**Joint reducer for industrial robot arms**

**Who and why**
- Builders of mid-size robot arms buy the heavy joints from our catalogue and add their own servo motor.
- They want one closed unit that gears the motor down and also carries the next link, with no other bearing in the joint.
- We plan 3,000 units a year.

**Performance**
- Ratio 161; rated output 1,078 N·m at 15 rpm
- Emergency stop: 5,390 N·m for a moment
- Load on the output face: 10.8 kN thrust together with a 2,940 N·m tilting moment
- Lost motion at the output: 1 arcminute at most
- Life: 6,000 h at rated torque and speed

**Size and mass**
- Frame 244 mm across
- Length 140 mm at most, input included
- Mass 17.4 kg at most

**Must fit**
- Arm: 208 mm bore, twelve M10 bolts on a 226 mm circle
- Motor flange: fits over the 244 mm outside and has a plain sealing face from 200 mm outwards, with a 10 mm deep recess inside it. It brings a lip seal for a 40 mm shaft.
- Motor: 22 mm shaft with a 6 mm key, reaching 45 mm into the input
- Next link: a closed plate with an 80 mm spigot, up to 4.5 mm high, and a 5 mm dowel on a 119 mm circle, 8° from the middle of one screw group. It takes twelve M12 screws in three groups 120° apart. Each group has three screws on a 138 mm circle, at 16° steps, and one on a 100 mm circle.

**Surroundings**
- Dusty factory air, any mounting position
- Grease must reach neither the motor nor the outside
- Cables run outside the joint, so it needs no through-hole

---

**What the joint has to carry**

The output gives 1,078 N·m at 15 rpm, which is 1.7 kW. The motor turns at 15 × 161 = 2,415 rpm and, if I allow 85% efficiency, supplies 1,078 / 161 / 0.85 = 7.9 N·m. An emergency stop multiplies every torque by five, so the stop sizes the strength and the rated point sizes the life.

Lost motion rules the layout. One arcminute at a radius of 80 mm is only 0.023 mm. In a planetary gearbox the last stage would have to keep two tooth meshes in series within that. A cycloidal stage with many pins shares the load over many contacts, and its flanks can be ground to a few microns. In one stage, though, 161 would need about 160 pins. On an 86 mm radius they would stand 3.4 mm apart, with an eccentricity under 0.54 mm, and the eccentric would run at full motor speed.

So I split the ratio. A 15-tooth pinion drives 60-tooth gears, 4 to 1. The gears turn cranks, and the cranks swing lobed discs inside a ring of 40 pins. With the housing held, the ratio is 1 + 40 × 60 / 15 = 161. The cranks run at 600 rpm relative to the output, and any play in the spur gears is divided by 40. No cables pass through, so the pinion can take the centre.

**Two cranks or three**

Two discs, half a turn apart, cancel each other's centrifugal force and carry 539 N·m each. A crank feels its share of that torque, plus its share of the push from the pins. That push acts 40 × 1.5 = 60 mm from the centre.

With three cranks at 46.875 mm, the two parts are 539 / (3 × 0.0469) = 3.8 kN and 539 / 0.060 / 3 = 3.0 kN. They add up once a turn. With the pins' radial push this comes to about 7 kN, or 35 kN in a stop. The roller cages that fit here, 32 × 48 × 13.5 mm, have a static rating of 47 kN, a factor of 1.3. Two cranks would bring at least 51 kN in a stop, above the rating. Three it is, and the link's three groups of screws leave room for three gear pockets between them.

**Pins, lobes and a single arcminute**

The pins are 8 mm on an 86 mm radius, with an eccentricity of 1.5 mm. Each pin lies loose in a ground groove and can turn. I draw the lobes on a slightly smaller pin circle for a slightly thinner pin. The flanks then stand 0.004 mm clear and the tips and roots 0.018 mm.

The lost motion adds up like this:
- Lobe flanks: 2 × 0.004 / 60 = 0.46′
- Rollers on the eccentrics: 0.002 / 46.9 = 0.15′
- Spur mesh: 0.08 / 37.5 / 40 = 0.18′
- Splines: 0.02 / 8.75 / 40 = 0.20′

That makes 0.99′, with nothing in reserve. It depends on sorting pins and rollers by microns and matching them to each unit.

The lobes sit a quarter pitch off the crank bores, so one disc turned over is the second disc. Both come off one drawing.

**A carrier held at both ends**

The carrier's pillars pass through windows in the discs and meet an end plate, so each crank has a bearing on both sides. A single crossed-roller bearing would hold one end of the carrier and leave the other hanging on the pillars. I use two angular-contact ball bearings, 160 × 195 × 17 mm, back to back on either side of the discs. With 40° contact their load centres lie 45 + 177.5 × tan 40° = 194 mm apart. The tilting moment puts 2,940 / 0.194 = 15 kN on each. I put the static rating of 46 balls of 10 mm at about 50 kN.

Half the stop torque, 2,695 N·m, crosses the joint to the end plate. Six M12 screws of class 12.9 at 128 N·m hold about 2,900 N·m by friction. They stand free for 10 mm in the pillars, which gives them length to stretch. Three taper pins locate the plate without play and take what friction cannot when a stop meets the full tilting load.

The cranks run in taper roller bearings, 20 × 42 × 15 mm. In a stop each sees about 25 kN, against a static rating that I estimate at 29 kN. A 47 mm bearing would last longer, but the web to the 42 mm centre bore would shrink from 4.9 to 2.4 mm. I keep the smaller bearing for now, at the price of a shorter life.

**Steel and how it is shaped**

At 3,000 a year, forging dies pay for the large pieces. Housing, carrier and end plate are 42CrMo4, forged and tempered, then turned, milled and ground. Carrier and end plate are bolted and pinned before their crank seats are bored in line, within a 0.016 mm zone. They stay a pair, so neither can be replaced alone.

The discs are forged 100Cr6, because the rollers run directly in them. They are milled oversize and hardened. A gear grinder then form-grinds the lobes from the raceways, and the housing's pin grooves from its bearing seats. The pins are 100Cr6 too, cropped from wire, hardened and ground.

Cranks, gears and input shaft are 16MnCr5, turned, hobbed and case-hardened, with hard teeth over a tough core. Each mesh carries 7.9 / 3 / 0.0094 = 280 N, or 1.4 kN in a stop, on a 7 mm face. The pinion has a profile shift of +0.3, which keeps its 15 teeth free of undercut. The gears have −0.3, so the centre distance stays standard. The teeth are not ground after hardening.

**Grease in, motor dry**

A bought nitrile seal runs on the 182 mm output boss. The gear pockets are open at the face, and the link's closed plate covers them. On the other side the housing has a groove for a 2 mm O-ring, and the input shaft has a hardened 40 mm track for the motor flange's lip seal. The shaft's bore is blind. Holes of 6.6 mm in discs and plates let the grease through. No cables or hoses enter the unit.

**Putting it together**

The carrier takes its front circlips from the output side, then lies output face down for its crank cups, main bearing and the housing. Discs, cranks, rollers and cones are built up aside with the cranks in phase, and lowered over the pillars. The pins slide in next. The end plate follows with its bearing and a spacer ground to set the main preload, then the taper pins and screws. The rear crank cups slide in last. Shims in 0.01 mm steps set their preload against circlips.

With the unit turned over, the seal and the gears go in, timed by dots on gear and crank. The gears come off again after one snap ring each. The input shaft has no bearing of its own; it sits on the motor's shaft and passes up into all three gears. For service, three notches in the end plate's rim let a puller behind the rear main bearing.

**Against the brief**

- Ratio 161: met exactly.
- Rated torque and speed: the bearings' static strength is there, with 7 kN on each roller cage against 47 kN and 5 kN on each taper bearing against 29 kN. The fatigue of teeth and cranks has to be worked out before release. About 0.3 kW turns to heat, and the running temperature is to be tested.
- Emergency stop: to be tested. The factors are 1.3 on the roller cages, about 1.2 on the taper bearings and 1.08 on the screws' friction. The bearing figures assume that three cranks and two discs share evenly. With the full tilting load, each screw's share is about 7.7 + 15 / 6 = 10.2 kN, against 8.3 kN of friction. What the taper pins then carry must be calculated before the test.
- Thrust and tilting moment: the static strength is there, with 15 kN sideways on each main bearing besides the thrust, against about 50 kN. The main bearings' life under both loads at once is to be tested.
- Lost motion: to be tested; 0.99′ against 1′. That leaves 0.01′ for grinding errors, so a tolerance sum must first show which plays have to shrink.
- Life of 6,000 h: missed. I estimate 7,500 h or more for each taper bearing, but about 1,500 h for all twelve crank bearings as one system. Four times the life takes 4^0.3 = 1.52 times the load rating in all twelve, and I see no room for that in this frame. Would the buyer rather have a larger, heavier frame, or 6,000 h at 1,078 / 1.52 = about 710 N·m?
- Frame and length: met, 244 mm as asked and 125.5 mm against 140 mm.
- Mass: missed. I estimate 19.4 kg against 17.4 kg; carrier and end plate alone, with their screws and rings, are 7.6 kg. Housing, carrier and end plate must lose 2.0 kg between them; where they can be thinner has to be worked out against the stop torque and the tilting moment.
- Arm and motor faces: met. The arm gets a 208 mm spigot and twelve 11 mm holes on 226 mm. The end plate stands 6.5 mm into the 10 mm recess, and the keyed 22 mm bore is 45 mm deep.
- Link face: screws and dowel match, but the 80 mm recess is 4.5 mm deep, just the highest spigot. Its depth needs a plus-only tolerance.
- Dust, grease and mounting position: to be tested in every position, with link and motor flange fitted. The output face has no groove for a seal, so the link's plate needs sealing compound.

The two largest open points are these, and the model that follows doesn't settle them yet:
- Crank bearings: no release before the buyer has chosen between frame and torque.
- Lighter housing, carrier and end plate: no release before this is settled either, because the forging dies depend on it.

design.py (build123d, millimetres) builds the pieces and their assembly, and ends with product, the parts list, where each made piece names the folder of its shop programs. Its other words: bodies: what moves as one, the first standing still; joins: how the copies of a body hold; joints: a tree, each at 0 in the pose drawn; loops: pins that close a linkage; couples: gears, screws, belts and cables; order: each copy with the way it comes from, and how far; show: about six seconds of the product at work; stands: false if it is held, hung or bolted down; mounted: what a wall, door or bench holds; part_of: the larger machine; carries: the load of its use; yearly: how many are made in a year; spec: the ratings, loads, sizes and flows of such a product; tools: tool points with their payload; tolerances: datums, sizes and fits that matter, by piece.

FILE: design.py
"""Two-stage cycloidal joint reducer: three crankshafts, 244 mm frame, ratio 161."""
import math

from build123d import *


# ---- Overall. A "drop" is measured down from the output face. ----
OVERALL_L = 125.5  # motor end of the input shaft to the output face
REAR_DROP = 92.5  # back of the end plate
MESH_DROP = 55  # plane between the two discs
EDGE = 0.5  # chamfer of edges
LEAD = 1  # lead-in of seats
DRILL_POINT = 140
REAMING = 0.2  # a reamed hole is drilled so much smaller
PRESS = 0.03  # bores of pressed bearing rings are so much under their size
RELIEF_W, RELIEF_DEPTH = 1.3, 0.3  # run-out of a ground seat at its shoulder

# ---- Pose ----
CARRIER_ANGLE = -15  # direction of the first crank
CRANK_ANGLE = 132.5  # direction of the upper eccentrics and the timing dots

# ---- First stage ----
MODULE = 1.25
PRESSURE_ANGLE = 20
PINION_TEETH = 15
GEAR_TEETH = 60
SHIFT = 0.3  # the pinion's profile shift; the gears have as much the other way
BACKLASH = 0.04  # taken off each wheel's teeth
CRANKS = 3
CRANK_R = MODULE * (PINION_TEETH + GEAR_TEETH) / 2
GEAR_TIP_D = MODULE * (GEAR_TEETH + 2 - 2 * SHIFT)
PINION_TIP_D = MODULE * (PINION_TEETH + 2 + 2 * SHIFT)
GEAR_DROP = 9.5
GEAR_W = 7
DISH_D, DISH_FLOOR_D, DISH_DEPTH = 33, 31, 0.7  # seat of the snap ring
HUB_W = GEAR_W - 2 * DISH_DEPTH
SPLINE_TEETH, SPLINE_D, SPLINE_SHIFT = 14, 19.75, 1.15  # tip and root of DIN 5480 W 20 x 1.25 x 14, with flanks of 20 degrees in place of 30
SPLINE_BORE, SPLINE_PLAY = 17.7, 0.02  # a side fit that is tapped on where hardening has closed it
SNAP_D, SNAP_T, SNAP_GAP = 24, 1.2, 2
SNAP_GROOVE_D, SNAP_GROOVE_W = 19, 1.3  # the groove of DIN 471 20 x 1.2
GEAR_DOT_R, GEAR_DOT_DEPTH = 11.3, 0.3  # timing dot, which is set to the crank's and then covered by the snap ring

# ---- Second stage ----
PINS = 40
LOBES = PINS - 1
PIN_R = 86
GROOVE_D = 8  # form-ground, true to the bearing seats
GROOVE_MOUTH, BREAK_D = GROOVE_D + 2 * EDGE, 16  # its lead-in, and the arc that breaks both its long edges to that width
PIN_D, PIN_L = 7.992, 27.8  # sorted in steps of 0.002, and matched to each housing and its discs
ECCENTRICITY = 1.5
BAND_W, BAND_D = 28, 172.5  # the housing's grooved band
DISC_T, DISC_EDGE = 13.9, 0.3
DISC_BORE = 32
PORT_D, PORT_R, PORT_ANGLE = 6.6, 70, 24  # in the discs, the floors of the gear pockets and the end plate: let the grease through, and take the fixtures' screws
MARK_D, MARK_MOUTH, MARK_R, MARK_ANGLE = 4, 7, 24, 50  # keys a disc to its nest, and is countersunk on the face that looks away from the other disc
LOBE_SHIFT, LOBE_SWELL = 0.05, 0.04  # drawn on a smaller circle for a thinner pin: the flanks stand 0.004 clear, tips and roots 0.018
LOBE_PHASE = 90 / LOBES  # a quarter pitch, so that the disc turned over is the second disc
WINDOW_PLAY = ECCENTRICITY + 1  # round each pillar
RATIO = 1 + PINS * GEAR_TEETH / PINION_TEETH

# ---- Bought bearings, seal and rings ----
MAIN_BORE, MAIN_OD, MAIN_W = 160, 195, 17  # angular-contact ball bearing
MAIN_BALL, MAIN_BALLS = 10, 46
TAPER_BORE, TAPER_OD, TAPER_W, CUP_W = 20, 42, 15, 12  # ISO 355, 32004
TAPER_PITCH_D, TAPER_ROLLER, TAPER_ROLLERS, TAPER_ANGLE, TAPER_LEAN = 31, 5, 17, 14, 12
CAGE_BORE, CAGE_OD, CAGE_W = 32, 48, 13.5  # roller cage; 0.5 narrower than its room, which the bearings' widths may close by 0.35
NEEDLES, NEEDLE_L = 14, 12  # C 45 kN, C0 47 kN: the six last 6800 h at the rated torque, and each bears 35 kN in an emergency stop
RACE_D, NEEDLE_PLAY = CAGE_OD + 0.01, 0.002  # the discs' raceways (G5), and the play that the chosen grade of rollers leaves
SEAL_OD, SEAL_W, SEAL_DROP = 201, 9, 14.5
SEAL_PRESS, SEAL_BITE = 0.35, 0.8  # its rubber case is so much over the bore (DIN 3760), its lips so much under the boss
SEAL_MARKS, SEAL_MARK_R, SEAL_MARK_W, SEAL_MARK_DEPTH, SEAL_MARK_ANGLE = 36, 96.5, 2.5, 1.2, 1.5  # left by the pins that hold its steel case in the mould
CLIP_T, CLIP_GROOVE_D, CLIP_GROOVE_W = 1.75, 44.5, 1.85  # DIN 472 42 x 1.75
CLIP_B, CLIP_LUG, CLIP_HOLE, CLIP_GAP = 4.1, 5.9, 2.5, 7.1
DOWEL_D, DOWEL_L, DOWEL_TAPER = 10, 40, 1 / 50  # ISO 8736 taper pin, by its small end
DOWEL_IN, DOWEL_FIT = 22, 0.02  # how far it is driven into a pillar, and how tight it then sits there and in the end plate
DOWEL_PULL_D, DOWEL_PULL_L = 6, 10  # a thread to pull it by
SCREW_D, SCREW_L, SCREW_HEAD_D, SCREW_KEY = 12, 35, 18, 10  # ISO 4762, class 12.9, tightened to 128 N m: the six hold 2900 N m by friction
SET_SCREW_D, SET_SCREW_L, SET_SCREW_KEY = 6, 6, 3  # ISO 4026

# ---- Housing ----
FLANGE_D, FLANGE_T, FLANGE_DROP = 244, 19, 67  # h7, locates the motor flange
SPIGOT_D, SPIGOT_H, SPIGOT_ROOT = 208, 14, 0.4  # h7, locates the arm
BARREL_D, RIM_DROP = 207.5, 14
BOLTS, BOLT_D, BOLT_R, BOLT_ANGLE = 12, 11, 113, -5  # for M10 bolts
JACKS, JACK_D, JACK_ANGLE = 2, 10, 70  # M10 jacking threads
O_GROOVE_D, O_GROOVE_W, O_GROOVE_DEPTH = 204, 3, 1.5  # for the motor flange's 2 mm O-ring
RING_SEAT_D = MAIN_OD - PRESS  # N7
HOUSING_DROP = FLANGE_DROP + FLANGE_T
HOUSING_H = HOUSING_DROP - RIM_DROP
BAND_Z = HOUSING_DROP - MESH_DROP - BAND_W / 2
SEAL_SEAT_Z = HOUSING_DROP - SEAL_DROP - SEAL_W

# ---- Crankshaft; heights from the plane between its eccentrics ----
CRANK_DROP = 5  # below the floor of the pilot recess
WASHER_D, WASHER_BORE, WASHER_T = 44, 20.2, 2  # stays inside the raceway, clear of the disc
SHIM_D, SHIM_BORE, SHIM_T = 41.8, 36, 1  # bears on the cup alone, clear of the rollers' cage; ground in steps of 0.01 to set the bearings' preload
ECCENTRIC_Z = BAND_W / 2
WAIST_D, WAIST_W = 28, RELIEF_W  # run-out between the eccentrics
RELIEF_D = TAPER_BORE - 2 * RELIEF_DEPTH
CONE_Z = ECCENTRIC_Z + WASHER_T
CUP_Z = CONE_Z + TAPER_W
JOURNAL_D, JOURNAL_Z = TAPER_BORE + 0.015, 27.5  # m5; the upper one ends inside its cone, clear of the hob
CRANK_NECK_D = 17  # the hob runs out over it
CRANK_TOP = MESH_DROP - CRANK_DROP
GEAR_Z = MESH_DROP - GEAR_DROP - GEAR_W / 2
SPLINE_Z = GEAR_Z - HUB_W / 2 - SNAP_GROOVE_W - 1.5
CRANK_CENTRE = (5.5, 2.5, 6)  # 60 degree centre hole: mouth, pilot, depth
DOT_D, DOT_R, DOT_DEPTH = 1, 7.5, 0.5
INDEX_D, INDEX_R, INDEX_DEPTH = 2.5, 6, 4  # in the plain end, in line with the dot: clocks spline and eccentrics, and the three cranks in assembly

# ---- Carrier ----
BOSS_D = 182  # h7; the seal runs on it
PILOT_D, PILOT_DEPTH, PILOT_EDGE = 80, 4.5, 0.8  # H7, locates the next link; its chamfers and the radius at its root are alike
WELL_D = 69
POCKET_D, POCKET_DEPTH = 79, 18.5
CENTRE_BORE = 42
OUTPUT_D, OUTPUT_MOUTH = 12, 13  # M12
OUTPUT_DRILL, OUTPUT_THREAD, OUTPUT_DEPTH = 10.2, 20, 28
OUTPUT_R, OUTPUT_STEP, OUTPUT_INNER_R = 69, 16, 50
LOCATOR_D, LOCATOR_R, LOCATOR_ANGLE, LOCATOR_DEPTH = 5, 59.5, 68, 10  # H7, for a dowel
SEAT_D = MAIN_BORE + 0.02  # k6, on both carrier plates
SEAT_RELIEF_D = MAIN_BORE - 2 * RELIEF_DEPTH
CUP_SEAT_D = TAPER_OD - PRESS  # P7; the front cups are pressed against their circlips
CUP_POSITION = 0.016  # the zone that the axes of the front and rear cups' seats lie in
SHOULDER_DROP = MESH_DROP - BAND_W / 2 - MAIN_W
DISC_ROOM = 4  # between the discs and each carrier plate
PLATE_DROP = MESH_DROP - BAND_W / 2 - DISC_ROOM
JOINT_DROP = MESH_DROP + BAND_W / 2 + DISC_ROOM
PILLAR_ANGLE, FLANK_ANGLE = 180 / CRANKS, 30  # direction of the first pillar
PILLAR = (34, 70.5, 16, 5)  # inner and outer radius, the radius where its flanks would meet, corner
SCREW_R, SCREW_ANGLE = 58, 10
SCREW_HOLE, SCREW_FREE = 13, 10  # the screws stand free so far into the pillars, to have length to stretch
SCREW_DRILL, SCREW_THREAD, SCREW_DEPTH = 10.2, 30.5, 34
DOWEL_RS = (43, 44.5, 44.5)  # one stands further in, so that the end plate only fits as it was bored
DOWEL_DRILL, DOWEL_DEPTH, DOWEL_MOUTH = 9.8, DOWEL_IN + 2, 11.5
FRONT_CLIP_DROP = MESH_DROP - CUP_Z - CLIP_T  # upper side of the groove

# ---- End plate; heights from its face on the pillars ----
PLATE_T = REAR_DROP - JOINT_DROP
PLATE_D = 176
SPACER_D, SPACER_BORE, SPACER_T = 174, 160.4, 2  # ground to set the preload
PLATE_SEAT = MAIN_W - DISC_ROOM + SPACER_T
REAR_SEAT_D = TAPER_OD  # J6, size on size: the rear cups slide, so that the shims alone set the preload
RECESS = (27, 74, 6, 9)  # round the screw heads
GRIP = PLATE_T - SCREW_D
NOTCH_D, NOTCH_R = 18, 90  # three notches in the rim let a puller's claws behind the spacer and the bearing
REAR_CLIP_DEPTH = MESH_DROP + CUP_Z + SHIM_T + CLIP_T - JOINT_DROP  # lower side of the groove

# ---- Input shaft; heights from its motor end ----
INPUT_L = OVERALL_L - GEAR_DROP
PINION_W, PINION_EDGE = 12, 0.8
INPUT_NECK_D, INPUT_NECK_Z = 16, 90  # the hob runs out over it
STEM_D, STEM_Z = 26, 82
SLEEVE_D, SLEEVE_Z = 35, 50
COUPLING_D, COUPLING_Z = 40, 30  # h9
TRACK_Z, TRACK_LEAD = 15, 6  # from here up it is hardened and plunge-ground for the motor flange's 40 mm lip seal (DIN 3760), which comes on over a cone
MOTOR_BORE, MOTOR_DEPTH, MOTOR_DRILL = 22, 45, 18  # H7, for a 22 mm servo motor shaft, whose end stops on the floor
CHIP_ROOM_D, CHIP_ROOM_W, CHIP_ROOM_R = 29, 6, 1  # the broach and the grinding wheel run out into it
KEY_W, KEY_TO, KEY_R = 6, 13.8, 0.5  # DIN 6885 keyway
KEY_L = MOTOR_DEPTH - CHIP_ROOM_W
SET_SCREW_Z = 8  # on the dry side of the seal's track
SET_SCREW_SPOTS = [(0, KEY_TO - 0.3), (90, MOTOR_BORE / 2)]  # direction, and radius of the tip: on the motor's key and on its shaft
INPUT_CENTRE = (8, 4, 8)  # 60 degree centre hole: mouth, pilot, depth; blind, so that no grease reaches the motor


def polar(r, degrees):
    return r * math.cos(math.radians(degrees)), r * math.sin(math.radians(degrees))


def point_depth(d, angle=DRILL_POINT):
    return d / 2 / math.tan(math.radians(angle / 2))


def chamfered(corners):
    """The points (diameter, height) of a turned outline, from corners that may have a chamfer as their third number."""
    points = []
    for k, (d, z, *edge) in enumerate(corners):
        for other in (corners[k - 1], corners[(k + 1) % len(corners)]) if edge else ():
            share = edge[0] / math.hypot((other[0] - d) / 2, other[1] - z)
            points.append((d + (other[0] - d) * share, z + (other[1] - z) * share))
        if not edge:
            points.append((d, z))
    return points


def half_section(corners):
    """The sketch that a turned outline is revolved from."""
    with BuildSketch(Plane.XZ) as section:
        Polygon(*[(d / 2, z) for d, z in chamfered(corners)], align=None)
    return section.sketch


def drilled(d, depth, mouth, core, core_depth):
    """The room of a countersunk blind hole that runs down from z = 0: tapped or reamed to depth, drilled to core_depth."""
    with BuildPart() as hole:
        revolve(half_section([(0, 0), (mouth, 0), (d, (d - mouth) / 2), (d, -depth), (core, -depth), (core, -core_depth), (0, -core_depth - point_depth(core))]), axis=Axis.Z)
    return hole.part


def centre_hole(mouth, pilot, depth, z, way):
    """Outline of a 60 degree centre hole from the axis to its mouth at z; it opens up (way 1) or down (-1)."""
    return [(0, z - way * (depth + point_depth(pilot))), (pilot, z - way * depth), (pilot, z - way * point_depth(mouth - pilot, 60)), (mouth, z)]


def sector(inner, outer, apex, corner, grow=0):
    """A piece of a ring between two cranks, with straight flanks and round corners, grown all round by grow."""
    tip = Vector(polar(apex, PILLAR_ANGLE))
    with BuildSketch() as shape:
        Polygon(tip, *[tip + polar(2 * outer, PILLAR_ANGLE + side * FLANK_ANGLE) for side in (-1, 1)], align=None)
        Circle(outer, mode=Mode.INTERSECT)
        Circle(inner, mode=Mode.SUBTRACT)
        fillet(shape.vertices(), corner)
        if grow:
            offset(amount=grow)
    return shape.sketch


def rims(part, d, z):
    """The round edges of that diameter at that height."""
    return [e for e in part.edges().filter_by(GeomType.CIRCLE) if abs(2 * e.radius - d) < 0.001 and abs(e.center().Z - z) < 0.001]


def relieved(shoulder, way):
    """Outline from a main bearing's shoulder through the relief to its seat, which lies above it (way 1) or below (-1)."""
    return [(SEAT_RELIEF_D, shoulder), (SEAT_RELIEF_D, shoulder + way * RELIEF_W), (SEAT_D, shoulder + way * RELIEF_W)]


def taper_d(depth):
    """The diameter of a taper pin's hole, so deep in the pillar; in the end plate the depth is negative."""
    return DOWEL_D - DOWEL_FIT + (DOWEL_IN - depth) * DOWEL_TAPER


def flank_angle(teeth, shift, thinning, r):
    """Half the angle that an involute tooth takes at radius r."""
    alpha, pitch_r = math.radians(PRESSURE_ANGLE), MODULE * teeth / 2
    roll = math.acos(min(pitch_r * math.cos(alpha) / r, 1))
    thickness = MODULE * (math.pi / 2 + 2 * shift * math.tan(alpha)) - thinning
    return math.degrees(thickness / 2 / pitch_r + math.tan(alpha) - alpha - math.tan(roll) + roll)


def toothed(teeth, shift, thinning, tip_d):
    """The outline of an involute wheel with a tooth on +x."""
    foot, tip, pitch = MODULE * (teeth - 2.5 + 2 * shift) / 2, tip_d / 2, 360 / teeth
    flank = [(r, flank_angle(teeth, shift, thinning, r)) for r in (foot + (tip - foot) * k / 4 for k in range(5))]
    with BuildSketch() as wheel:
        with BuildLine():
            for middle in (k * pitch for k in range(teeth)):
                rising, falling = ([polar(r, middle + side * a) for r, a in flank] for side in (-1, 1))
                ThreePointArc(*rising[:3])
                ThreePointArc(*rising[2:])
                ThreePointArc(rising[-1], polar(tip, middle), falling[-1])
                ThreePointArc(*falling[2:])
                ThreePointArc(*falling[:3])
                ThreePointArc(falling[0], polar(foot, middle + pitch / 2), polar(foot, middle + pitch - flank[0][1]))
        make_face()
    return wheel.sketch


def cycloid(degrees, grow=0):
    """A point of the lobed outline, grown by grow: the path of the pins' centres, set in by their radius. A root lies at 0."""
    a, b = polar(PIN_R - LOBE_SHIFT, degrees + LOBE_PHASE), polar(ECCENTRICITY, PINS * degrees + LOBE_PHASE)
    inset = GROOVE_D / 2 - LOBE_SWELL - grow
    normal = a[0] - PINS * b[0], a[1] - PINS * b[1]
    return tuple(a[i] - b[i] - inset * normal[i] / math.hypot(*normal) for i in (0, 1))


TURNS = [k * 360 / CRANKS for k in range(CRANKS)]
BETWEEN = [a + PILLAR_ANGLE for a in TURNS]
CRANK_SPOTS = [polar(CRANK_R, a) for a in TURNS]
OUTPUT_SPOTS = [polar(r, a + b) for a in BETWEEN for r, b in ((OUTPUT_R, -OUTPUT_STEP), (OUTPUT_R, 0), (OUTPUT_R, OUTPUT_STEP), (OUTPUT_INNER_R, 0))]
SCREW_SPOTS = [polar(SCREW_R, a + side * SCREW_ANGLE) for a in BETWEEN for side in (-1, 1)]
DOWEL_SPOTS = [polar(r, a) for r, a in zip(DOWEL_RS, BETWEEN)]
BOLT_SPOTS = [polar(BOLT_R, BOLT_ANGLE + k * 360 / BOLTS) for k in range(BOLTS)]
JACK_SPOTS = [polar(BOLT_R, JACK_ANGLE + k * 360 / JACKS) for k in range(JACKS)]
PORT_SPOTS = [polar(PORT_R, a + side * PORT_ANGLE) for a in TURNS for side in (-1, 1)]
PIN_SPOTS = [polar(PIN_R, k * 360 / PINS) for k in range(PINS)]
BREAK_R = (math.sqrt(BAND_D**2 - GROOVE_MOUTH**2) - math.sqrt(BREAK_D**2 - GROOVE_MOUTH**2)) / 2


def make_housing():
    """The ring gear: a flanged barrel with the pin grooves between two bearing seats. The gear grinder who finishes the discs form-grinds the grooves."""
    outside = [(FLANGE_D, 0, EDGE), (FLANGE_D, FLANGE_T, EDGE), (SPIGOT_D, FLANGE_T), (SPIGOT_D, FLANGE_T + SPIGOT_H),
               (BARREL_D, FLANGE_T + SPIGOT_H + EDGE), (BARREL_D, HOUSING_H, EDGE)]
    inside = [(SEAL_OD, HOUSING_H, EDGE), (SEAL_OD, SEAL_SEAT_Z), (RING_SEAT_D, SEAL_SEAT_Z, EDGE), (RING_SEAT_D, BAND_Z + BAND_W),
              (BAND_D, BAND_Z + BAND_W), (BAND_D, BAND_Z, LEAD), (RING_SEAT_D, BAND_Z), (RING_SEAT_D, 0, LEAD)]
    with BuildPart() as housing:
        revolve(half_section(outside + inside), axis=Axis.Z)
        fillet(rims(housing, SPIGOT_D, FLANGE_T), SPIGOT_ROOT)
        with BuildSketch(Plane.XY.offset(BAND_Z)):
            with PolarLocations(BREAK_R, PINS):
                Circle(BREAK_D / 2)
        extrude(amount=BAND_W, mode=Mode.SUBTRACT)
        with Locations(*[Location((x, y, BAND_Z), (180, 0, 0)) for x, y in PIN_SPOTS]):
            CounterSinkHole(GROOVE_D / 2, GROOVE_MOUTH / 2, BAND_W, 90)
        with BuildSketch():
            Circle((O_GROOVE_D + O_GROOVE_W) / 2)
            Circle((O_GROOVE_D - O_GROOVE_W) / 2, mode=Mode.SUBTRACT)
        extrude(amount=O_GROOVE_DEPTH, mode=Mode.SUBTRACT)
        for d, spots in ((BOLT_D, BOLT_SPOTS), (JACK_D, JACK_SPOTS)):
            with Locations(*[(x, y, FLANGE_T) for x, y in spots]):
                CounterSinkHole(d / 2, d / 2 + EDGE, FLANGE_T, 90)
            with Locations(*[Location((x, y, 0), (180, 0, 0)) for x, y in spots]):
                CounterSinkHole(d / 2, d / 2 + EDGE, FLANGE_T, 90)
    return housing.part


def make_carrier():
    """The output: a boss with the gear pockets, and three pillars that pass through the discs. Its face lies on z = 0."""
    section = [(BOSS_D, 0, EDGE), (BOSS_D, -SHOULDER_DROP, EDGE), *relieved(-SHOULDER_DROP, -1), (SEAT_D, -PLATE_DROP, LEAD),
               (CENTRE_BORE, -PLATE_DROP), (CENTRE_BORE, -POCKET_DEPTH), (WELL_D, -POCKET_DEPTH), (WELL_D, -PILOT_DEPTH, PILOT_EDGE),
               (PILOT_D, -PILOT_DEPTH), (PILOT_D, 0, PILOT_EDGE)]
    pocket = [(0, 0), (POCKET_D + 2 * EDGE, 0), (POCKET_D, -EDGE), (POCKET_D, -POCKET_DEPTH)]
    groove = [(d, -FRONT_CLIP_DROP - z) for d, z in ((CUP_SEAT_D, 0), (CLIP_GROOVE_D, 0), (CLIP_GROOVE_D, CLIP_GROOVE_W), (CUP_SEAT_D, CLIP_GROOVE_W))]
    cup_seat = [(CUP_SEAT_D, -POCKET_DEPTH, EDGE), *groove, (CUP_SEAT_D, EDGE - PLATE_DROP), (TAPER_OD + 2 * EDGE, -PLATE_DROP), (0, -PLATE_DROP)]
    with BuildPart() as crank_room:
        revolve(half_section(pocket + cup_seat), axis=Axis.Z)
    with BuildPart() as dowel_room:
        revolve(half_section([(0, 0), (DOWEL_MOUTH, 0), (taper_d(EDGE), EDGE), (taper_d(DOWEL_DEPTH), DOWEL_DEPTH), (DOWEL_DRILL, DOWEL_DEPTH),
                              (DOWEL_DRILL, DOWEL_DEPTH + 1), (0, DOWEL_DEPTH + 1 + point_depth(DOWEL_DRILL))]), axis=Axis.Z)
    with BuildPart() as carrier:
        revolve(half_section(section), axis=Axis.Z)
        fillet(rims(carrier, PILOT_D, -PILOT_DEPTH), PILOT_EDGE)
        with BuildSketch(Plane.XY.offset(-PLATE_DROP)):
            with PolarLocations(0, CRANKS):
                add(sector(*PILLAR))
        extrude(amount=PLATE_DROP - JOINT_DROP)
        chamfer(carrier.edges().group_by(Axis.Z)[0], LEAD)
        with Locations(*CRANK_SPOTS):
            add(crank_room.part, mode=Mode.SUBTRACT)
        with Locations(*[(x, y, -POCKET_DEPTH) for x, y in PORT_SPOTS]):
            Cylinder(PORT_D / 2, PLATE_DROP - POCKET_DEPTH, align=(Align.CENTER, Align.CENTER, Align.MAX), mode=Mode.SUBTRACT)
        with Locations(*OUTPUT_SPOTS):
            add(drilled(OUTPUT_D, OUTPUT_THREAD, OUTPUT_MOUTH, OUTPUT_DRILL, OUTPUT_DEPTH), mode=Mode.SUBTRACT)
        with Locations(polar(LOCATOR_R, LOCATOR_ANGLE)):
            add(drilled(LOCATOR_D, LOCATOR_DEPTH, LOCATOR_D + 2 * EDGE, LOCATOR_D - REAMING, LOCATOR_DEPTH + 1), mode=Mode.SUBTRACT)
        with Locations(*[Location((x, y, -JOINT_DROP), (180, 0, 0)) for x, y in SCREW_SPOTS]):
            add(drilled(SCREW_D, SCREW_THREAD, SCREW_HOLE, SCREW_DRILL, SCREW_DEPTH), mode=Mode.SUBTRACT)
            Hole(SCREW_HOLE / 2, SCREW_FREE)
        with Locations(*[(x, y, -JOINT_DROP) for x, y in DOWEL_SPOTS]):
            add(dowel_room.part, mode=Mode.SUBTRACT)
    return carrier.part


def make_end_plate():
    """Closes the carrier, and holds the rear bearings; the two are pinned, bored and ground as a pair, and stay one. Its face on the pillars lies on z = 0."""
    section = [(SEAT_D, 0, LEAD), *relieved(-PLATE_SEAT, 1)[::-1], (PLATE_D, -PLATE_SEAT, EDGE), (PLATE_D, -PLATE_T, EDGE),
               (CENTRE_BORE, -PLATE_T, LEAD), (CENTRE_BORE, 0, EDGE)]
    with BuildPart() as dowel_room:
        revolve(half_section([(0, 0), (DOWEL_MOUTH, 0), (taper_d(-EDGE), -EDGE), (taper_d(EDGE - GRIP), EDGE - GRIP), (DOWEL_MOUTH, -GRIP), (0, -GRIP)]), axis=Axis.Z)
    with BuildPart() as plate:
        revolve(half_section(section), axis=Axis.Z)
        with BuildSketch(Plane.XY.offset(-GRIP)):
            with PolarLocations(0, CRANKS):
                add(sector(*RECESS))
            with PolarLocations(NOTCH_R, CRANKS):
                Circle(NOTCH_D / 2)
        extrude(amount=-PLATE_T, mode=Mode.SUBTRACT)
        with Locations(*CRANK_SPOTS):
            with Locations(Location((0, 0, -PLATE_T), (180, 0, 0))):
                CounterSinkHole(REAR_SEAT_D / 2, TAPER_OD / 2 + EDGE, PLATE_T, 90)
            with Locations((0, 0, CLIP_GROOVE_W / 2 - REAR_CLIP_DEPTH)):
                Cylinder(CLIP_GROOVE_D / 2, CLIP_GROOVE_W, mode=Mode.SUBTRACT)
        with Locations(*SCREW_SPOTS):
            Hole(SCREW_HOLE / 2, PLATE_T)
        with Locations(*PORT_SPOTS):
            Hole(PORT_D / 2, PLATE_T)
        with Locations(*DOWEL_SPOTS):
            add(dowel_room.part, mode=Mode.SUBTRACT)
    return plate.part


def lobed(z, grow):
    """The outline of all the lobes at height z."""
    steps = 24
    along = [(1 - math.cos(math.pi * k / steps)) / 4 + k / steps / 2 for k in range(steps + 1)]
    with BuildSketch(Plane.XY.offset(z)) as outline:
        with BuildLine():
            for lobe in range(LOBES):
                Spline(*[cycloid((lobe + t) * 360 / LOBES, grow) for t in along])
        make_face()
    return outline.sketch


def make_cycloid_disc():
    """39 lobes with chamfered ends, three raceways for the rollers and three windows for the pillars. After hardening, an outside gear grinder form-grinds the lobes true to the raceways."""
    face, land = DISC_T / 2, DISC_T / 2 - DISC_EDGE
    with BuildPart() as disc:
        loft([lobed(-face, -DISC_EDGE), lobed(-land, 0), lobed(land, 0), lobed(face, -DISC_EDGE)], ruled=True)
        with BuildSketch():
            Circle(DISC_BORE / 2)
            with Locations(*PORT_SPOTS):
                Circle(PORT_D / 2)
            with PolarLocations(0, CRANKS):
                add(sector(*PILLAR, WINDOW_PLAY))
        extrude(amount=DISC_T, both=True, mode=Mode.SUBTRACT)
        with Locations(*CRANK_SPOTS):
            with Locations((0, 0, face), Location((0, 0, -face), (180, 0, 0))):
                CounterSinkHole(RACE_D / 2, CAGE_OD / 2 + DISC_EDGE, DISC_T, 90)
        with Locations((*polar(MARK_R, MARK_ANGLE), face)):
            CounterSinkHole(MARK_D / 2, MARK_MOUTH / 2, DISC_T, 90)
    return disc.part


def make_ring_pin():
    with BuildPart() as pin:
        Cylinder(PIN_D / 2, PIN_L)
        chamfer(pin.edges().filter_by(GeomType.CIRCLE), EDGE)
    return pin.part


def make_crankshaft():
    """Two opposed eccentrics between two journals, and the spline for the gear. The upper eccentric, a tooth of the spline, the dot and the index hole lie on +x."""
    grooves = [corner for z in (GEAR_Z + HUB_W / 2 + SNAP_GROOVE_W, GEAR_Z - HUB_W / 2) for corner in
               ((SPLINE_D, z), (SNAP_GROOVE_D, z), (SNAP_GROOVE_D, z - SNAP_GROOVE_W), (SPLINE_D, z - SNAP_GROOVE_W))]
    upper = [*centre_hole(*CRANK_CENTRE, CRANK_TOP, 1), (SPLINE_D, CRANK_TOP, EDGE), *grooves, (SPLINE_D, SPLINE_Z), (CRANK_NECK_D, SPLINE_Z),
             (CRANK_NECK_D, JOURNAL_Z), (JOURNAL_D, JOURNAL_Z, EDGE), (JOURNAL_D, ECCENTRIC_Z + RELIEF_W), (RELIEF_D, ECCENTRIC_Z + RELIEF_W),
             (RELIEF_D, ECCENTRIC_Z), (WAIST_D, ECCENTRIC_Z)]
    lower = [(WAIST_D, -ECCENTRIC_Z), (RELIEF_D, -ECCENTRIC_Z), (RELIEF_D, -ECCENTRIC_Z - RELIEF_W), (JOURNAL_D, -ECCENTRIC_Z - RELIEF_W),
             (JOURNAL_D, -CUP_Z, LEAD), *centre_hole(*CRANK_CENTRE, -CUP_Z, -1)[::-1]]
    with BuildPart() as crank:
        revolve(half_section(upper + lower), axis=Axis.Z)
        with BuildSketch(Plane.XY.offset(SPLINE_Z)):
            Circle(SPLINE_D)
            add(toothed(SPLINE_TEETH, SPLINE_SHIFT, 0, SPLINE_D + EDGE), mode=Mode.SUBTRACT)
        extrude(amount=CRANK_TOP - SPLINE_Z, mode=Mode.SUBTRACT)
        for side in (1, -1):
            with BuildSketch(Plane.XY.offset(side * WAIST_W / 2)):
                with Locations((side * ECCENTRICITY, 0)):
                    Circle(CAGE_BORE / 2)
            extrude(amount=side * (ECCENTRIC_Z - WAIST_W / 2))
        chamfer(rims(crank, CAGE_BORE, ECCENTRIC_Z) + rims(crank, CAGE_BORE, -ECCENTRIC_Z), EDGE)
        with Locations((DOT_R, 0, CRANK_TOP)):
            Hole(DOT_D / 2, DOT_DEPTH)
        with Locations((INDEX_R, 0, -CUP_Z)):
            Hole(INDEX_D / 2, INDEX_DEPTH)
    return crank.part


def make_spur_gear():
    """A tooth, a space of the spline and the timing dot lie on +x."""
    side = [(SPLINE_BORE, HUB_W / 2), (DISH_FLOOR_D, HUB_W / 2), (DISH_D, GEAR_W / 2), (GEAR_TIP_D, GEAR_W / 2, EDGE)]
    with BuildPart() as gear:
        revolve(half_section(side + [(d, -z, *edge) for d, z, *edge in side[::-1]]), axis=Axis.Z)
        with BuildSketch(Plane.XY.offset(-GEAR_W)):
            add(toothed(GEAR_TEETH, -SHIFT, BACKLASH, GEAR_TIP_D + EDGE))
            add(toothed(SPLINE_TEETH, SPLINE_SHIFT, -SPLINE_PLAY, SPLINE_D + EDGE / 2), mode=Mode.SUBTRACT)
        extrude(amount=2 * GEAR_W, mode=Mode.INTERSECT)
        with Locations((GEAR_DOT_R, 0, HUB_W / 2)):
            Hole(DOT_D / 2, GEAR_DOT_DEPTH)
    return gear.part


def keyway():
    with BuildSketch() as slot:
        RectangleRounded(KEY_TO, KEY_W, KEY_R, align=(Align.MIN, Align.CENTER))
    return slot.sketch


def make_input_shaft():
    """The pinion on its long shaft, bored and keyed for the motor."""
    outside = [(COUPLING_D, 0, LEAD), (COUPLING_D, COUPLING_Z), (SLEEVE_D, COUPLING_Z + TRACK_LEAD), (SLEEVE_D, SLEEVE_Z),
               (STEM_D, SLEEVE_Z + (SLEEVE_D - STEM_D) / 2), (STEM_D, STEM_Z), (INPUT_NECK_D, INPUT_NECK_Z), (INPUT_NECK_D, INPUT_L - PINION_W),
               (PINION_TIP_D, INPUT_L - PINION_W), (PINION_TIP_D, INPUT_L, PINION_EDGE)]
    bore = [*centre_hole(*INPUT_CENTRE, INPUT_L, 1)[::-1], (0, MOTOR_DEPTH + point_depth(MOTOR_DRILL)), (MOTOR_DRILL, MOTOR_DEPTH),
            (CHIP_ROOM_D, MOTOR_DEPTH), (CHIP_ROOM_D, KEY_L), (MOTOR_BORE, KEY_L), (MOTOR_BORE, 0, LEAD)]
    with BuildPart() as shaft:
        revolve(half_section(outside + bore), axis=Axis.Z)
        fillet([e for e in shaft.edges().filter_by(GeomType.CIRCLE) if abs(e.radius - CHIP_ROOM_D / 2) < 0.01], CHIP_ROOM_R)
        with BuildSketch(Plane.XY.offset(INPUT_L - PINION_W)):
            Circle(PINION_TIP_D)
            add(toothed(PINION_TEETH, SHIFT, BACKLASH, PINION_TIP_D + EDGE), mode=Mode.SUBTRACT)
        extrude(amount=PINION_W, mode=Mode.SUBTRACT)
        extrude(keyway(), amount=KEY_L + CHIP_ROOM_W / 2, mode=Mode.SUBTRACT)
        with Locations(*[Rot(0, 0, a) * Pos(COUPLING_D / 2, 0, SET_SCREW_Z) * Rot(0, 90, 0) for a, _ in SET_SCREW_SPOTS]):
            Hole(SET_SCREW_D / 2, COUPLING_D / 3)
    return shaft.part


def make_crank_washer():
    """Guides a needle cage; the bearing's cone clamps it to the eccentric."""
    with BuildPart() as washer:
        with BuildSketch():
            Circle(WASHER_D / 2)
            Circle(WASHER_BORE / 2, mode=Mode.SUBTRACT)
        extrude(amount=WASHER_T)
    return washer.part


def make_shim():
    with BuildPart() as shim:
        with BuildSketch():
            Circle(SHIM_D / 2)
            Circle(SHIM_BORE / 2, mode=Mode.SUBTRACT)
        extrude(amount=SHIM_T)
    return shim.part


def make_preload_spacer():
    with BuildPart() as spacer:
        with BuildSketch():
            Circle(SPACER_D / 2)
            Circle(SPACER_BORE / 2, mode=Mode.SUBTRACT)
        extrude(amount=SPACER_T)
    return spacer.part


# ---- Bought pieces ----
MAIN_PITCH_D = (MAIN_BORE + MAIN_OD) / 2
TAPER_APEX = TAPER_W * 0.47 - TAPER_PITCH_D / 2 / math.tan(math.radians(TAPER_LEAN))  # where the raceways' cones meet


def main_ring(corners):
    """A main bearing's ring with the balls' groove; z = 0 is the side toward the discs."""
    with BuildPart() as ring:
        revolve(half_section(corners), axis=Axis.Z)
        with Locations((0, 0, MAIN_W / 2)):
            Torus(MAIN_PITCH_D / 2, MAIN_BALL * 0.505, mode=Mode.SUBTRACT)
    return ring.part


def make_main_outer_ring():
    shoulder, lip = MAIN_PITCH_D + 0.35 * MAIN_BALL, MAIN_PITCH_D + 0.95 * MAIN_BALL
    return main_ring([(MAIN_OD, 0, LEAD), (MAIN_OD, MAIN_W, EDGE), (lip, MAIN_W), (lip, MAIN_W / 2), (shoulder, MAIN_W / 2), (shoulder, 0)])


def make_main_inner_ring():
    """Its nose guides the rim of a disc and the ends of the pins."""
    shoulder, nose = MAIN_PITCH_D - 0.35 * MAIN_BALL, MAIN_PITCH_D - 0.85 * MAIN_BALL
    return main_ring([(MAIN_BORE, 0, EDGE), (nose, 0), (nose, MAIN_W / 2), (shoulder, MAIN_W / 2), (shoulder, MAIN_W), (MAIN_BORE, MAIN_W, LEAD)])


def make_main_balls():
    with BuildPart() as balls:
        with BuildSketch(Plane.XZ):
            with Locations((MAIN_PITCH_D / 2, MAIN_W / 2)):
                Rectangle(0.15 * MAIN_BALL, 1.3 * MAIN_BALL)
        revolve(axis=Axis.Z)
        with Locations((0, 0, MAIN_W / 2)):
            with PolarLocations(MAIN_PITCH_D / 2, MAIN_BALLS):
                Sphere(MAIN_BALL / 2)
    return balls.part


def raceway_d(z, angle):
    return 2 * (z - TAPER_APEX) * math.tan(math.radians(angle))


def make_taper_cup():
    """Its back lies on z = 0."""
    with BuildPart() as cup:
        revolve(half_section([(TAPER_OD, 0, EDGE), (TAPER_OD, CUP_W), (raceway_d(CUP_W, TAPER_ANGLE) + 0.04, CUP_W), (raceway_d(0, TAPER_ANGLE) + 0.04, 0)]), axis=Axis.Z)
    return cup.part


def make_taper_cone():
    """Inner ring, rollers and cage; its back lies on z = TAPER_W."""
    half, long = TAPER_ANGLE - TAPER_LEAN, 0.64 * TAPER_W
    middle = TAPER_PITCH_D / 2 / math.sin(math.radians(TAPER_LEAN))
    low, high = 0.13 * TAPER_W, 0.85 * TAPER_W
    small, large = (raceway_d(z, TAPER_LEAN - half) + 0.1 for z in (low, high))
    cage = [(raceway_d(z, TAPER_LEAN) + more * TAPER_ROLLER, z) for z, more in ((low / 2, 0.2), (low / 2, 0.45), (high, 0.45), (high, 0.2))]
    with BuildPart() as cone:
        revolve(half_section(cage), axis=Axis.Z)
        with Locations(*[Rot(0, 0, 360 * k / TAPER_ROLLERS) * Pos(0, 0, TAPER_APEX) * Rot(0, TAPER_LEAN, 0) * Pos(0, 0, middle) for k in range(TAPER_ROLLERS)]):
            Cone((middle - long / 2) * math.tan(math.radians(half)), (middle + long / 2) * math.tan(math.radians(half)), long)
        revolve(half_section([(TAPER_BORE, 0), (small + 0.25 * TAPER_ROLLER, 0), (small + 0.25 * TAPER_ROLLER, low), (small, low), (large, high),
                              (large + 0.7 * TAPER_ROLLER, high), (large + 0.7 * TAPER_ROLLER, TAPER_W), (TAPER_BORE, TAPER_W, EDGE)]), axis=Axis.Z)
    return cone.part


def make_needle_cage():
    pitch_r, needle = (CAGE_BORE + RACE_D) / 4, (RACE_D - CAGE_BORE - NEEDLE_PLAY) / 2
    with BuildPart() as cage:
        Cylinder(pitch_r + 0.35 * needle, CAGE_W)
        Cylinder(pitch_r - 0.1 * needle, CAGE_W, mode=Mode.SUBTRACT)
        with PolarLocations(pitch_r, NEEDLES):
            Cylinder(needle / 2, NEEDLE_L)
    return cage.part


def make_lip_seal():
    """Its air side lies on z = 0: a dust lip, a shallow channel with its marks, and below them the sprung main lip."""
    lip_d = BOSS_D - SEAL_BITE
    room = SEAL_OD + SEAL_PRESS - lip_d
    case = [(0.75, 0.04), (0.79, 0), (0.96, 0), (1, 0.06), (1, 0.9), (0.94, 1), (0.8, 1), (0.78, 0.32)]
    lips = [(0.3, 0.32), (0.26, 0.45), (0.3, 0.56), (0.3, 0.78), (0.36, 0.82), (0.3, 0.95), (0.2, 0.95), (0, 0.72), (0.16, 0.32),
            (0.14, 0.16), (0, 0.04), (0, -0.02), (0.2, 0.06), (0.26, 0), (0.36, 0), (0.4, 0.04)]
    with BuildPart() as seal:
        revolve(half_section([(lip_d + a * room, -b * SEAL_W) for a, b in case + lips]), axis=Axis.Z)
        with Locations((0, 0, -0.67 * SEAL_W)):
            Torus((lip_d + 0.35 * room) / 2, 0.08 * SEAL_W)  # garter spring
        with BuildSketch():
            with PolarLocations(SEAL_MARK_R, SEAL_MARKS, SEAL_MARK_ANGLE):
                Rectangle(SEAL_MARK_W, SEAL_MARK_W)
        extrude(amount=-SEAL_MARK_DEPTH, mode=Mode.SUBTRACT)
    return seal.part


def make_snap_ring():
    with BuildPart() as ring:
        with BuildSketch():
            Circle(SNAP_D / 2)
            Circle(SNAP_GROOVE_D / 2, mode=Mode.SUBTRACT)
            Rectangle(SNAP_D, SNAP_GAP, align=(Align.MIN, Align.CENTER), mode=Mode.SUBTRACT)
        extrude(amount=SNAP_T)
    return ring.part


def make_bore_circlip():
    outer = CLIP_GROOVE_D / 2
    reach, across = outer - CLIP_LUG + CLIP_HOLE, CLIP_GAP / 2 + CLIP_HOLE
    turn = math.asin(across / reach)
    with BuildPart() as ring:
        with BuildSketch() as flat:
            Circle(outer + CLIP_B)
            with Locations((0, -0.2 * CLIP_B)):
                Circle(outer - 0.8 * CLIP_B, mode=Mode.SUBTRACT)
            with Locations(Rot(0, 0, math.degrees(turn))):
                with Locations((-CLIP_GAP / 4, -outer)):
                    Rectangle(2 * CLIP_HOLE + CLIP_GAP / 2, 2 * CLIP_LUG)
            mirror(about=Plane.YZ)
            Circle(outer, mode=Mode.INTERSECT)
            Rectangle(CLIP_GAP, 2 * outer, align=(Align.CENTER, Align.MAX), mode=Mode.SUBTRACT)
            fillet(flat.vertices(), 0.2 * CLIP_B)
            with Locations(*[(side * across, -reach * math.cos(turn)) for side in (-1, 1)]):
                Circle(CLIP_HOLE / 2, mode=Mode.SUBTRACT)
        extrude(amount=CLIP_T)
    return ring.part


def make_dowel():
    """Its large end lies on z = 0."""
    with BuildPart() as dowel:
        revolve(half_section([(0, 0), (DOWEL_D + DOWEL_L * DOWEL_TAPER, 0, EDGE), (DOWEL_D, DOWEL_L, LEAD), (0, DOWEL_L)]), axis=Axis.Z)
        Hole(DOWEL_PULL_D / 2, DOWEL_PULL_L)
    return dowel.part


def make_carrier_screw():
    with BuildPart() as screw:
        revolve(half_section([(0, -SCREW_L), (SCREW_D, -SCREW_L, 0.6), (SCREW_D, 0), (SCREW_HEAD_D, 0), (SCREW_HEAD_D, SCREW_D, LEAD), (0, SCREW_D)]), axis=Axis.Z)
        with BuildSketch(Plane.XY.offset(SCREW_D)):
            RegularPolygon(SCREW_KEY / 2, 6, major_radius=False)
        extrude(amount=-0.55 * SCREW_D, mode=Mode.SUBTRACT)
    return screw.part


def make_set_screw():
    """Its socket's face lies on z = 0."""
    with BuildPart() as screw:
        revolve(half_section([(0, -SET_SCREW_L), (SET_SCREW_D, -SET_SCREW_L, 0.6), (SET_SCREW_D, 0), (0, 0)]), axis=Axis.Z)
        with BuildSketch():
            RegularPolygon(SET_SCREW_KEY / 2, 6, major_radius=False)
        extrude(amount=-0.4 * SET_SCREW_L, mode=Mode.SUBTRACT)
    return screw.part

# ---- Places. The housing and the pinion stand where the discs and the gears mesh with them. ----
MESH_Z = OVERALL_L - MESH_DROP
HOUSING_ANGLE = (LOBES * (CARRIER_ANGLE + LOBE_PHASE) + CRANK_ANGLE + 360) / PINS
PINION_ANGLE = CARRIER_ANGLE + 180 / PINION_TEETH - (CRANK_ANGLE - CARRIER_ANGLE - 180) * GEAR_TEETH / PINION_TEETH
OVER = Rot(180, 0, 0)
AT_HOUSING = Pos(0, 0, OVERALL_L - HOUSING_DROP) * Rot(0, 0, HOUSING_ANGLE)
AT_CARRIER = Pos(0, 0, OVERALL_L) * Rot(0, 0, CARRIER_ANGLE)
AT_PLATE = AT_CARRIER * Pos(0, 0, -JOINT_DROP)
AT_INPUT = Rot(0, 0, PINION_ANGLE)
AT_MAINS = [Pos(0, 0, MESH_Z) * way * Pos(0, 0, BAND_W / 2) for way in (Location(), OVER)]
AT_CRANKS = [Pos(*polar(CRANK_R, CARRIER_ANGLE + a), MESH_Z) * Rot(0, 0, CRANK_ANGLE) for a in TURNS]
AT_TAPERS = [at * end for end in (Pos(0, 0, CUP_Z) * OVER, Pos(0, 0, -CUP_Z)) for at in AT_CRANKS]
AT_ECCENTRICS = [at * Pos(side * ECCENTRICITY, 0, side * BAND_W / 4) for side in (1, -1) for at in AT_CRANKS]
AT_DISCS = [Pos(*polar(side * ECCENTRICITY, CRANK_ANGLE), MESH_Z + side * BAND_W / 4) * Rot(0, 0, CARRIER_ANGLE) * way for side, way in ((1, Location()), (-1, OVER))]

if __name__ == "__main__":
    pin, disc, crank, gear, washer = make_ring_pin(), make_cycloid_disc(), make_crankshaft(), make_spur_gear(), make_crank_washer()
    outer_ring, inner_ring, balls = make_main_outer_ring(), make_main_inner_ring(), make_main_balls()
    cup, cone, cage = make_taper_cup(), make_taper_cone(), make_needle_cage()
    snap_ring, circlip, shim, dowel, screw = make_snap_ring(), make_bore_circlip(), make_shim(), make_dowel(), make_carrier_screw()
    assembly = Compound(children=[
        AT_HOUSING * make_housing(),  # Housing-1
        *[AT_HOUSING * Pos(x, y, BAND_Z + BAND_W / 2) * pin for x, y in PIN_SPOTS],  # Ring pin
        Pos(0, 0, OVERALL_L - SEAL_DROP) * make_lip_seal(),  # Lip seal-1
        *[at * outer_ring for at in AT_MAINS],  # Main bearing outer ring
        *[at * balls for at in AT_MAINS],  # Main bearing balls
        *[at * inner_ring for at in AT_MAINS],  # Main bearing inner ring
        AT_CARRIER * make_carrier(),  # Carrier-1
        AT_PLATE * make_end_plate(),  # End plate-1
        AT_PLATE * Pos(0, 0, -PLATE_SEAT) * make_preload_spacer(),  # Preload spacer-1
        *[AT_PLATE * Pos(x, y, DOWEL_IN - DOWEL_L) * dowel for x, y in DOWEL_SPOTS],  # Dowel
        *[AT_PLATE * Pos(x, y, -GRIP) * OVER * screw for x, y in SCREW_SPOTS],  # Carrier screw
        *[at * cup for at in AT_TAPERS],  # Crank bearing cup
        *[at * cone for at in AT_TAPERS],  # Crank bearing cone
        *[at * Pos(0, 0, -CUP_Z - SHIM_T) * shim for at in AT_CRANKS],  # Shim
        *[at * Pos(0, 0, z) * circlip for z in (CUP_Z, -CUP_Z - SHIM_T - CLIP_T) for at in AT_CRANKS],  # Bore circlip
        *[at * crank for at in AT_CRANKS],  # Crankshaft
        *[at * Pos(0, 0, z) * washer for z in (ECCENTRIC_Z, -CONE_Z) for at in AT_CRANKS],  # Crank washer
        *[at * cage for at in AT_ECCENTRICS],  # Needle cage
        *[at * disc for at in AT_DISCS],  # Cycloid disc
        *[at * Pos(0, 0, GEAR_Z) * gear for at in AT_CRANKS],  # Spur gear
        *[at * Pos(0, 0, GEAR_Z + z) * Rot(0, 0, -2 * 360 / SPLINE_TEETH) * snap_ring for z in (HUB_W / 2, -HUB_W / 2 - SNAP_T) for at in AT_CRANKS],  # Snap ring
        AT_INPUT * make_input_shaft(),  # Input shaft-1
        *[AT_INPUT * Rot(0, 0, a) * Pos(r + SET_SCREW_L, 0, SET_SCREW_Z) * Rot(0, 90, 0) * make_set_screw() for a, r in SET_SCREW_SPOTS],  # Set screw
    ])


def copies(name, *numbers):
    return [f"{name}-{n}" for n in numbers]


def hinge(name, on, moves, at, **more):
    return {"name": name, "type": "hinge", "on": on, "moves": moves, "at": list(at), "axis": [0, 0, 1], **more}


def put(names, way, travel):
    return {"put": names, "from": [0, 0, way], "travel": travel}


def swing(degrees, seconds):
    """Runs the input until the output stands at that angle."""
    balls = degrees / 2
    return {"move": {"input": degrees * (RATIO - 1), "front balls": balls, "rear balls": balls}, "seconds": seconds}


def tapped(d, pitch, spots, z, to):
    return [{"male": False, "d": d, "pitch": pitch, "from": [x, y, z], "to": [x, y, to]} for x, y in spots]


TORQUE, TILTING, THRUST, EFFICIENCY = 1078, 2940, 10800, 0.85  # rated: N m, N m, N
STOP_TORQUE = 5 * TORQUE  # for a moment, in an emergency stop
FRONT, REAR = (1, 2, 3), (4, 5, 6)
MAIN_BEARING = "angular-contact ball bearing 160 x 195 x 17, 40 degrees"
CRANK_BEARING = "taper roller bearing 32004, 20 x 42 x 15"

product = {
    "name": "Two-stage cycloidal joint reducer, 1078 N m, ratio 161",
    "yearly": 3000,
    "part_of": "industrial robot arm with its servo motor",
    "stands": False,
    "mounted": ["Housing-1"],
    "pieces": {
        # The forge delivers the 42CrMo4 blanks quenched and tempered to 30 HRC, and the 100Cr6 ones spheroidised.
        "Housing": {"folder": "housing", "material": "alloy steel 42CrMo4", "finish": "bright steel", "threads": tapped(JACK_D, 1.5, JACK_SPOTS, 0, FLANGE_T)},
        "Carrier": {"folder": "carrier", "material": "alloy steel 42CrMo4", "finish": "ground steel",
                    "threads": tapped(OUTPUT_D, 1.75, OUTPUT_SPOTS, 0, -OUTPUT_THREAD) + tapped(SCREW_D, 1.75, SCREW_SPOTS, SCREW_FREE - JOINT_DROP, SCREW_THREAD - JOINT_DROP)},
        "End plate": {"folder": "end_plate", "material": "alloy steel 42CrMo4", "finish": "bright steel"},
        "Cycloid disc": {"folder": "cycloid_disc", "material": "bearing steel 100Cr6", "finish": "ground steel"},
        "Ring pin": {"folder": "ring_pin", "material": "bearing steel 100Cr6", "finish": "ground steel"},
        "Crankshaft": {"folder": "crankshaft", "material": "case-hardening steel 16MnCr5", "finish": "bright steel"},
        "Spur gear": {"folder": "spur_gear", "material": "case-hardening steel 16MnCr5", "finish": "dark grey steel"},
        "Input shaft": {"folder": "input_shaft", "material": "case-hardening steel 16MnCr5", "finish": "steel",
                        "threads": [{"male": False, "d": SET_SCREW_D, "pitch": 1, "from": [*polar(COUPLING_D / 2, a), SET_SCREW_Z], "to": [*polar(r, a), SET_SCREW_Z]} for a, r in SET_SCREW_SPOTS]},
        "Crank washer": {"folder": "crank_washer", "material": "steel C45", "finish": "ground steel"},
        "Preload spacer": {"folder": "preload_spacer", "material": "steel C45", "finish": "ground steel"},
        "Shim": {"folder": "shim", "material": "spring steel", "finish": "ground steel"},
        # Main bearings, needle cages and seal are of the series that their makers sell for such reducers, not of the ISO ones.
        "Main bearing outer ring": {"bought": MAIN_BEARING, "material": "bearing steel 100Cr6", "finish": "ground steel", "grams": 380},
        "Main bearing inner ring": {"bought": MAIN_BEARING, "material": "bearing steel 100Cr6", "finish": "ground steel", "grams": 344},
        "Main bearing balls": {"bought": MAIN_BEARING, "material": "steel balls in a steel cage", "finish": "bright steel", "grams": 220},
        "Crank bearing cup": {"bought": CRANK_BEARING, "material": "bearing steel 100Cr6", "finish": "ground steel", "grams": 35},
        "Crank bearing cone": {"bought": CRANK_BEARING, "material": "bearing steel 100Cr6 ring and rollers, pressed steel cage", "finish": "ground steel", "grams": 62},
        "Needle cage": {"bought": "needle roller and cage bearing K 32 x 48 x 13.5, 14 graded rollers 8 x 12", "material": "bearing steel 100Cr6 rollers in a steel cage", "finish": "bright steel", "grams": 76},
        "Lip seal": {"bought": "rotary shaft seal 182 x 201 x 9, type AS, nbr", "material": "rubber NBR", "finish": "black rubber", "grams": 95},
        "Snap ring": {"bought": "shaft circlip without lugs 20 x 1.2, groove 19 x 1.3", "material": "spring steel", "finish": "blackened spring steel", "grams": 1.6},
        "Bore circlip": {"bought": "bore circlip DIN 472 42 x 1.75, groove 44.5 x 1.85", "material": "spring steel", "finish": "blackened spring steel", "grams": 5.4},
        "Dowel": {"bought": "hardened taper pin 10 x 40 with pull thread, 1:50, steel, ISO 8736", "material": "hardened steel, 60 HRC", "finish": "ground steel", "grams": 24},
        # Both kinds of screw are bought with their threads precoated with locking adhesive
        "Carrier screw": {"bought": "ISO4762 M12x35", "finish": "blackened steel"},
        "Set screw": {"bought": "ISO4026 M6x6", "finish": "blackened steel"},
    },
    # Sold without a motor: it has no drives, cables or boards.
    # The pins turn freely in their grooves, and the needle cages and taper rollers go round at speeds of their own
    "bodies": {
        "housing": ["Housing-1", "Lip seal-1", *copies("Main bearing outer ring", 1, 2), *copies("Ring pin", *range(1, PINS + 1))],
        "carrier": ["Carrier-1", "End plate-1", "Preload spacer-1", *copies("Main bearing inner ring", 1, 2), *copies("Dowel", *FRONT), *copies("Shim", *FRONT),
                    *copies("Carrier screw", *FRONT, *REAR), *copies("Crank bearing cup", *FRONT, *REAR), *copies("Bore circlip", *FRONT, *REAR)],
        "front balls": ["Main bearing balls-1"],
        "rear balls": ["Main bearing balls-2"],
        **{f"crank {a}": [f"Crankshaft-{a}", f"Spur gear-{a}", *[copy for name in ("Crank bearing cone", "Crank washer", "Needle cage", "Snap ring") for copy in copies(name, a, b)]]
           for a, b in zip(FRONT, REAR)},
        "disc 1": ["Cycloid disc-1"],
        "disc 2": ["Cycloid disc-2"],
        "input": ["Input shaft-1", *copies("Set screw", 1, 2)],
    },
    "joins": [
        ["Lip seal-1", "Housing-1", "press"],
        *[[ring, "Housing-1", "press"] for ring in copies("Main bearing outer ring", 1, 2)],
        ["Main bearing inner ring-1", "Carrier-1", "press"],
        ["Main bearing inner ring-2", "End plate-1", "press"],
        *[[dowel_copy, plate, "press"] for dowel_copy in copies("Dowel", *FRONT) for plate in ("Carrier-1", "End plate-1")],
        *[[cup_copy, "Carrier-1", "press"] for cup_copy in copies("Crank bearing cup", *FRONT)],
        *[[clip, plate, "snap"] for plate, numbers in (("Carrier-1", FRONT), ("End plate-1", REAR)) for clip in copies("Bore circlip", *numbers)],
        *[[f"{name}-{n}", f"Crankshaft-{a}", how] for name, how in (("Crank bearing cone", "press"), ("Snap ring", "snap")) for a, b in zip(FRONT, REAR) for n in (a, b)],
    ],
    "joints": [
        hinge("output", "housing", "carrier", (0, 0, MESH_Z)),
        # The input is counted from the carrier: 160 turns there are 161 in the housing. The motor's bearings carry it.
        hinge("input", "carrier", "input", (0, 0, KEY_L / 2), hosted=True),
        *[hinge(f"crank {n}", "carrier", f"crank {n}", at.position) for n, at in zip(FRONT, AT_CRANKS)],
        *[hinge(f"disc {n + 1}", "crank 1", f"disc {n + 1}", AT_ECCENTRICS[n * CRANKS].position) for n in range(2)],
        *[hinge(name, "housing", name, at.position) for name, at in zip(("front balls", "rear balls"), AT_MAINS)],
    ],
    "loops": [{"between": [f"disc {n + 1}", f"crank {k + 1}"], "at": list(AT_ECCENTRICS[n * CRANKS + k].position), "axis": [0, 0, 1]} for n in range(2) for k in range(1, CRANKS)],
    "couples": [
        *[{"follows": f"crank {n}", "drive": "input", "ratio": -PINION_TEETH / GEAR_TEETH, "between": [f"Spur gear-{n}", "Input shaft-1"]} for n in FRONT],
        {"follows": "output", "drive": "crank 1", "ratio": -1 / PINS, "between": ["Ring pin-21", "Cycloid disc-1"]},
    ],
    "order": [
        {"put": ["Carrier-1"]},
        put(copies("Bore circlip", *FRONT), 1, 30),
        put(copies("Crank bearing cup", *FRONT), -1, 50),
        put(["Main bearing inner ring-1", "Main bearing balls-1", "Main bearing outer ring-1"], -1, 65),
        put(["Housing-1"], -1, 75),
        {"group": "cranks and discs", "steps": [
            {"put": ["Cycloid disc-1"]},
            put(copies("Needle cage", *FRONT), 1, 20),
            put(copies("Crankshaft", *FRONT), -1, 55),
            put(copies("Crank washer", *FRONT), 1, 40),
            put(copies("Crank bearing cone", *FRONT), 1, 40),
            put(copies("Needle cage", *REAR), -1, 35),
            put(["Cycloid disc-2"], -1, 35),
            put(copies("Crank washer", *REAR), -1, 20),
            put(copies("Crank bearing cone", *REAR), -1, 20),
        ]},
        put(["@cranks and discs"], -1, 90),
        # Until the end plate is on, a jig holds the cranks upright and in phase by their centre and index holes; the first pin clocks the housing.
        put(copies("Ring pin", *range(1, PINS + 1)), -1, 50),
        {"group": "rear plate", "steps": [
            {"put": ["End plate-1"]},
            put(["Preload spacer-1"], 1, 20),
            put(["Main bearing inner ring-2", "Main bearing balls-2", "Main bearing outer ring-2"], 1, 20),
        ]},
        put(["@rear plate"], -1, 30),
        put(copies("Dowel", *FRONT), -1, 45),
        put(copies("Carrier screw", *FRONT, *REAR), -1, 50),
        put(copies("Crank bearing cup", *REAR), -1, 25),
        put(copies("Shim", *FRONT), -1, 15),
        put(copies("Bore circlip", *REAR), -1, 15),
        put(["Lip seal-1"], 1, 30),
        put(copies("Snap ring", *REAR), 1, 25),
        put(copies("Spur gear", *FRONT), 1, 25),
        put(copies("Snap ring", *FRONT), 1, 15),
        put(["Input shaft-1"], -1, 90),
        *[{"put": [f"Set screw-{n + 1}"], "from": [*polar(1, PINION_ANGLE + a), 0], "travel": 15} for n, (a, _) in enumerate(SET_SCREW_SPOTS)],
    ],
    "show": [swing(360 / PINS, 2), swing(360, 4)],
    "tools": [{"on": "Carrier-1", "at": [0, 0, OVERALL_L], "payload_kg": round(THRUST / 9.81)}],
    "tolerances": {
        "Carrier": {"features": [{"at": [x, y, CUP_Z - CUP_W / 2 - MESH_DROP], "d": CUP_SEAT_D, "position": CUP_POSITION} for x, y in CRANK_SPOTS]},
        "End plate": {"features": [{"at": [x, y, JOINT_DROP - MESH_DROP - CUP_Z + CUP_W / 2], "d": REAR_SEAT_D, "position": CUP_POSITION} for x, y in CRANK_SPOTS]},
        "together": [["Carrier", "End plate"]],
    },
    "carries": [{"on": ["Carrier-1"], "newtons": THRUST}],
    "spec": {
        "grams": 17400,
        "size": [FLANGE_D, FLANGE_D, OVERALL_L],
        "mates": [["Housing-1", "PCD 226"], ["Carrier-1", "M12"]],
        "loads": [{"joint": "output", "newton_metres": TORQUE}, {"joint": "output", "newton_metres": STOP_TORQUE},
                  {"on": "Carrier-1", "newtons": THRUST, "way": [0, 0, -1], "at": [1000 * TILTING / THRUST, 0, OVERALL_L]}],
        "work": [{"drive": "input", "by": "motor", "out": "output", "travel": 360 / (RATIO - 1), "newtons": 1000 * TORQUE, "rated": round(1000 * TORQUE / RATIO / EFFICIENCY)}],
    },
}
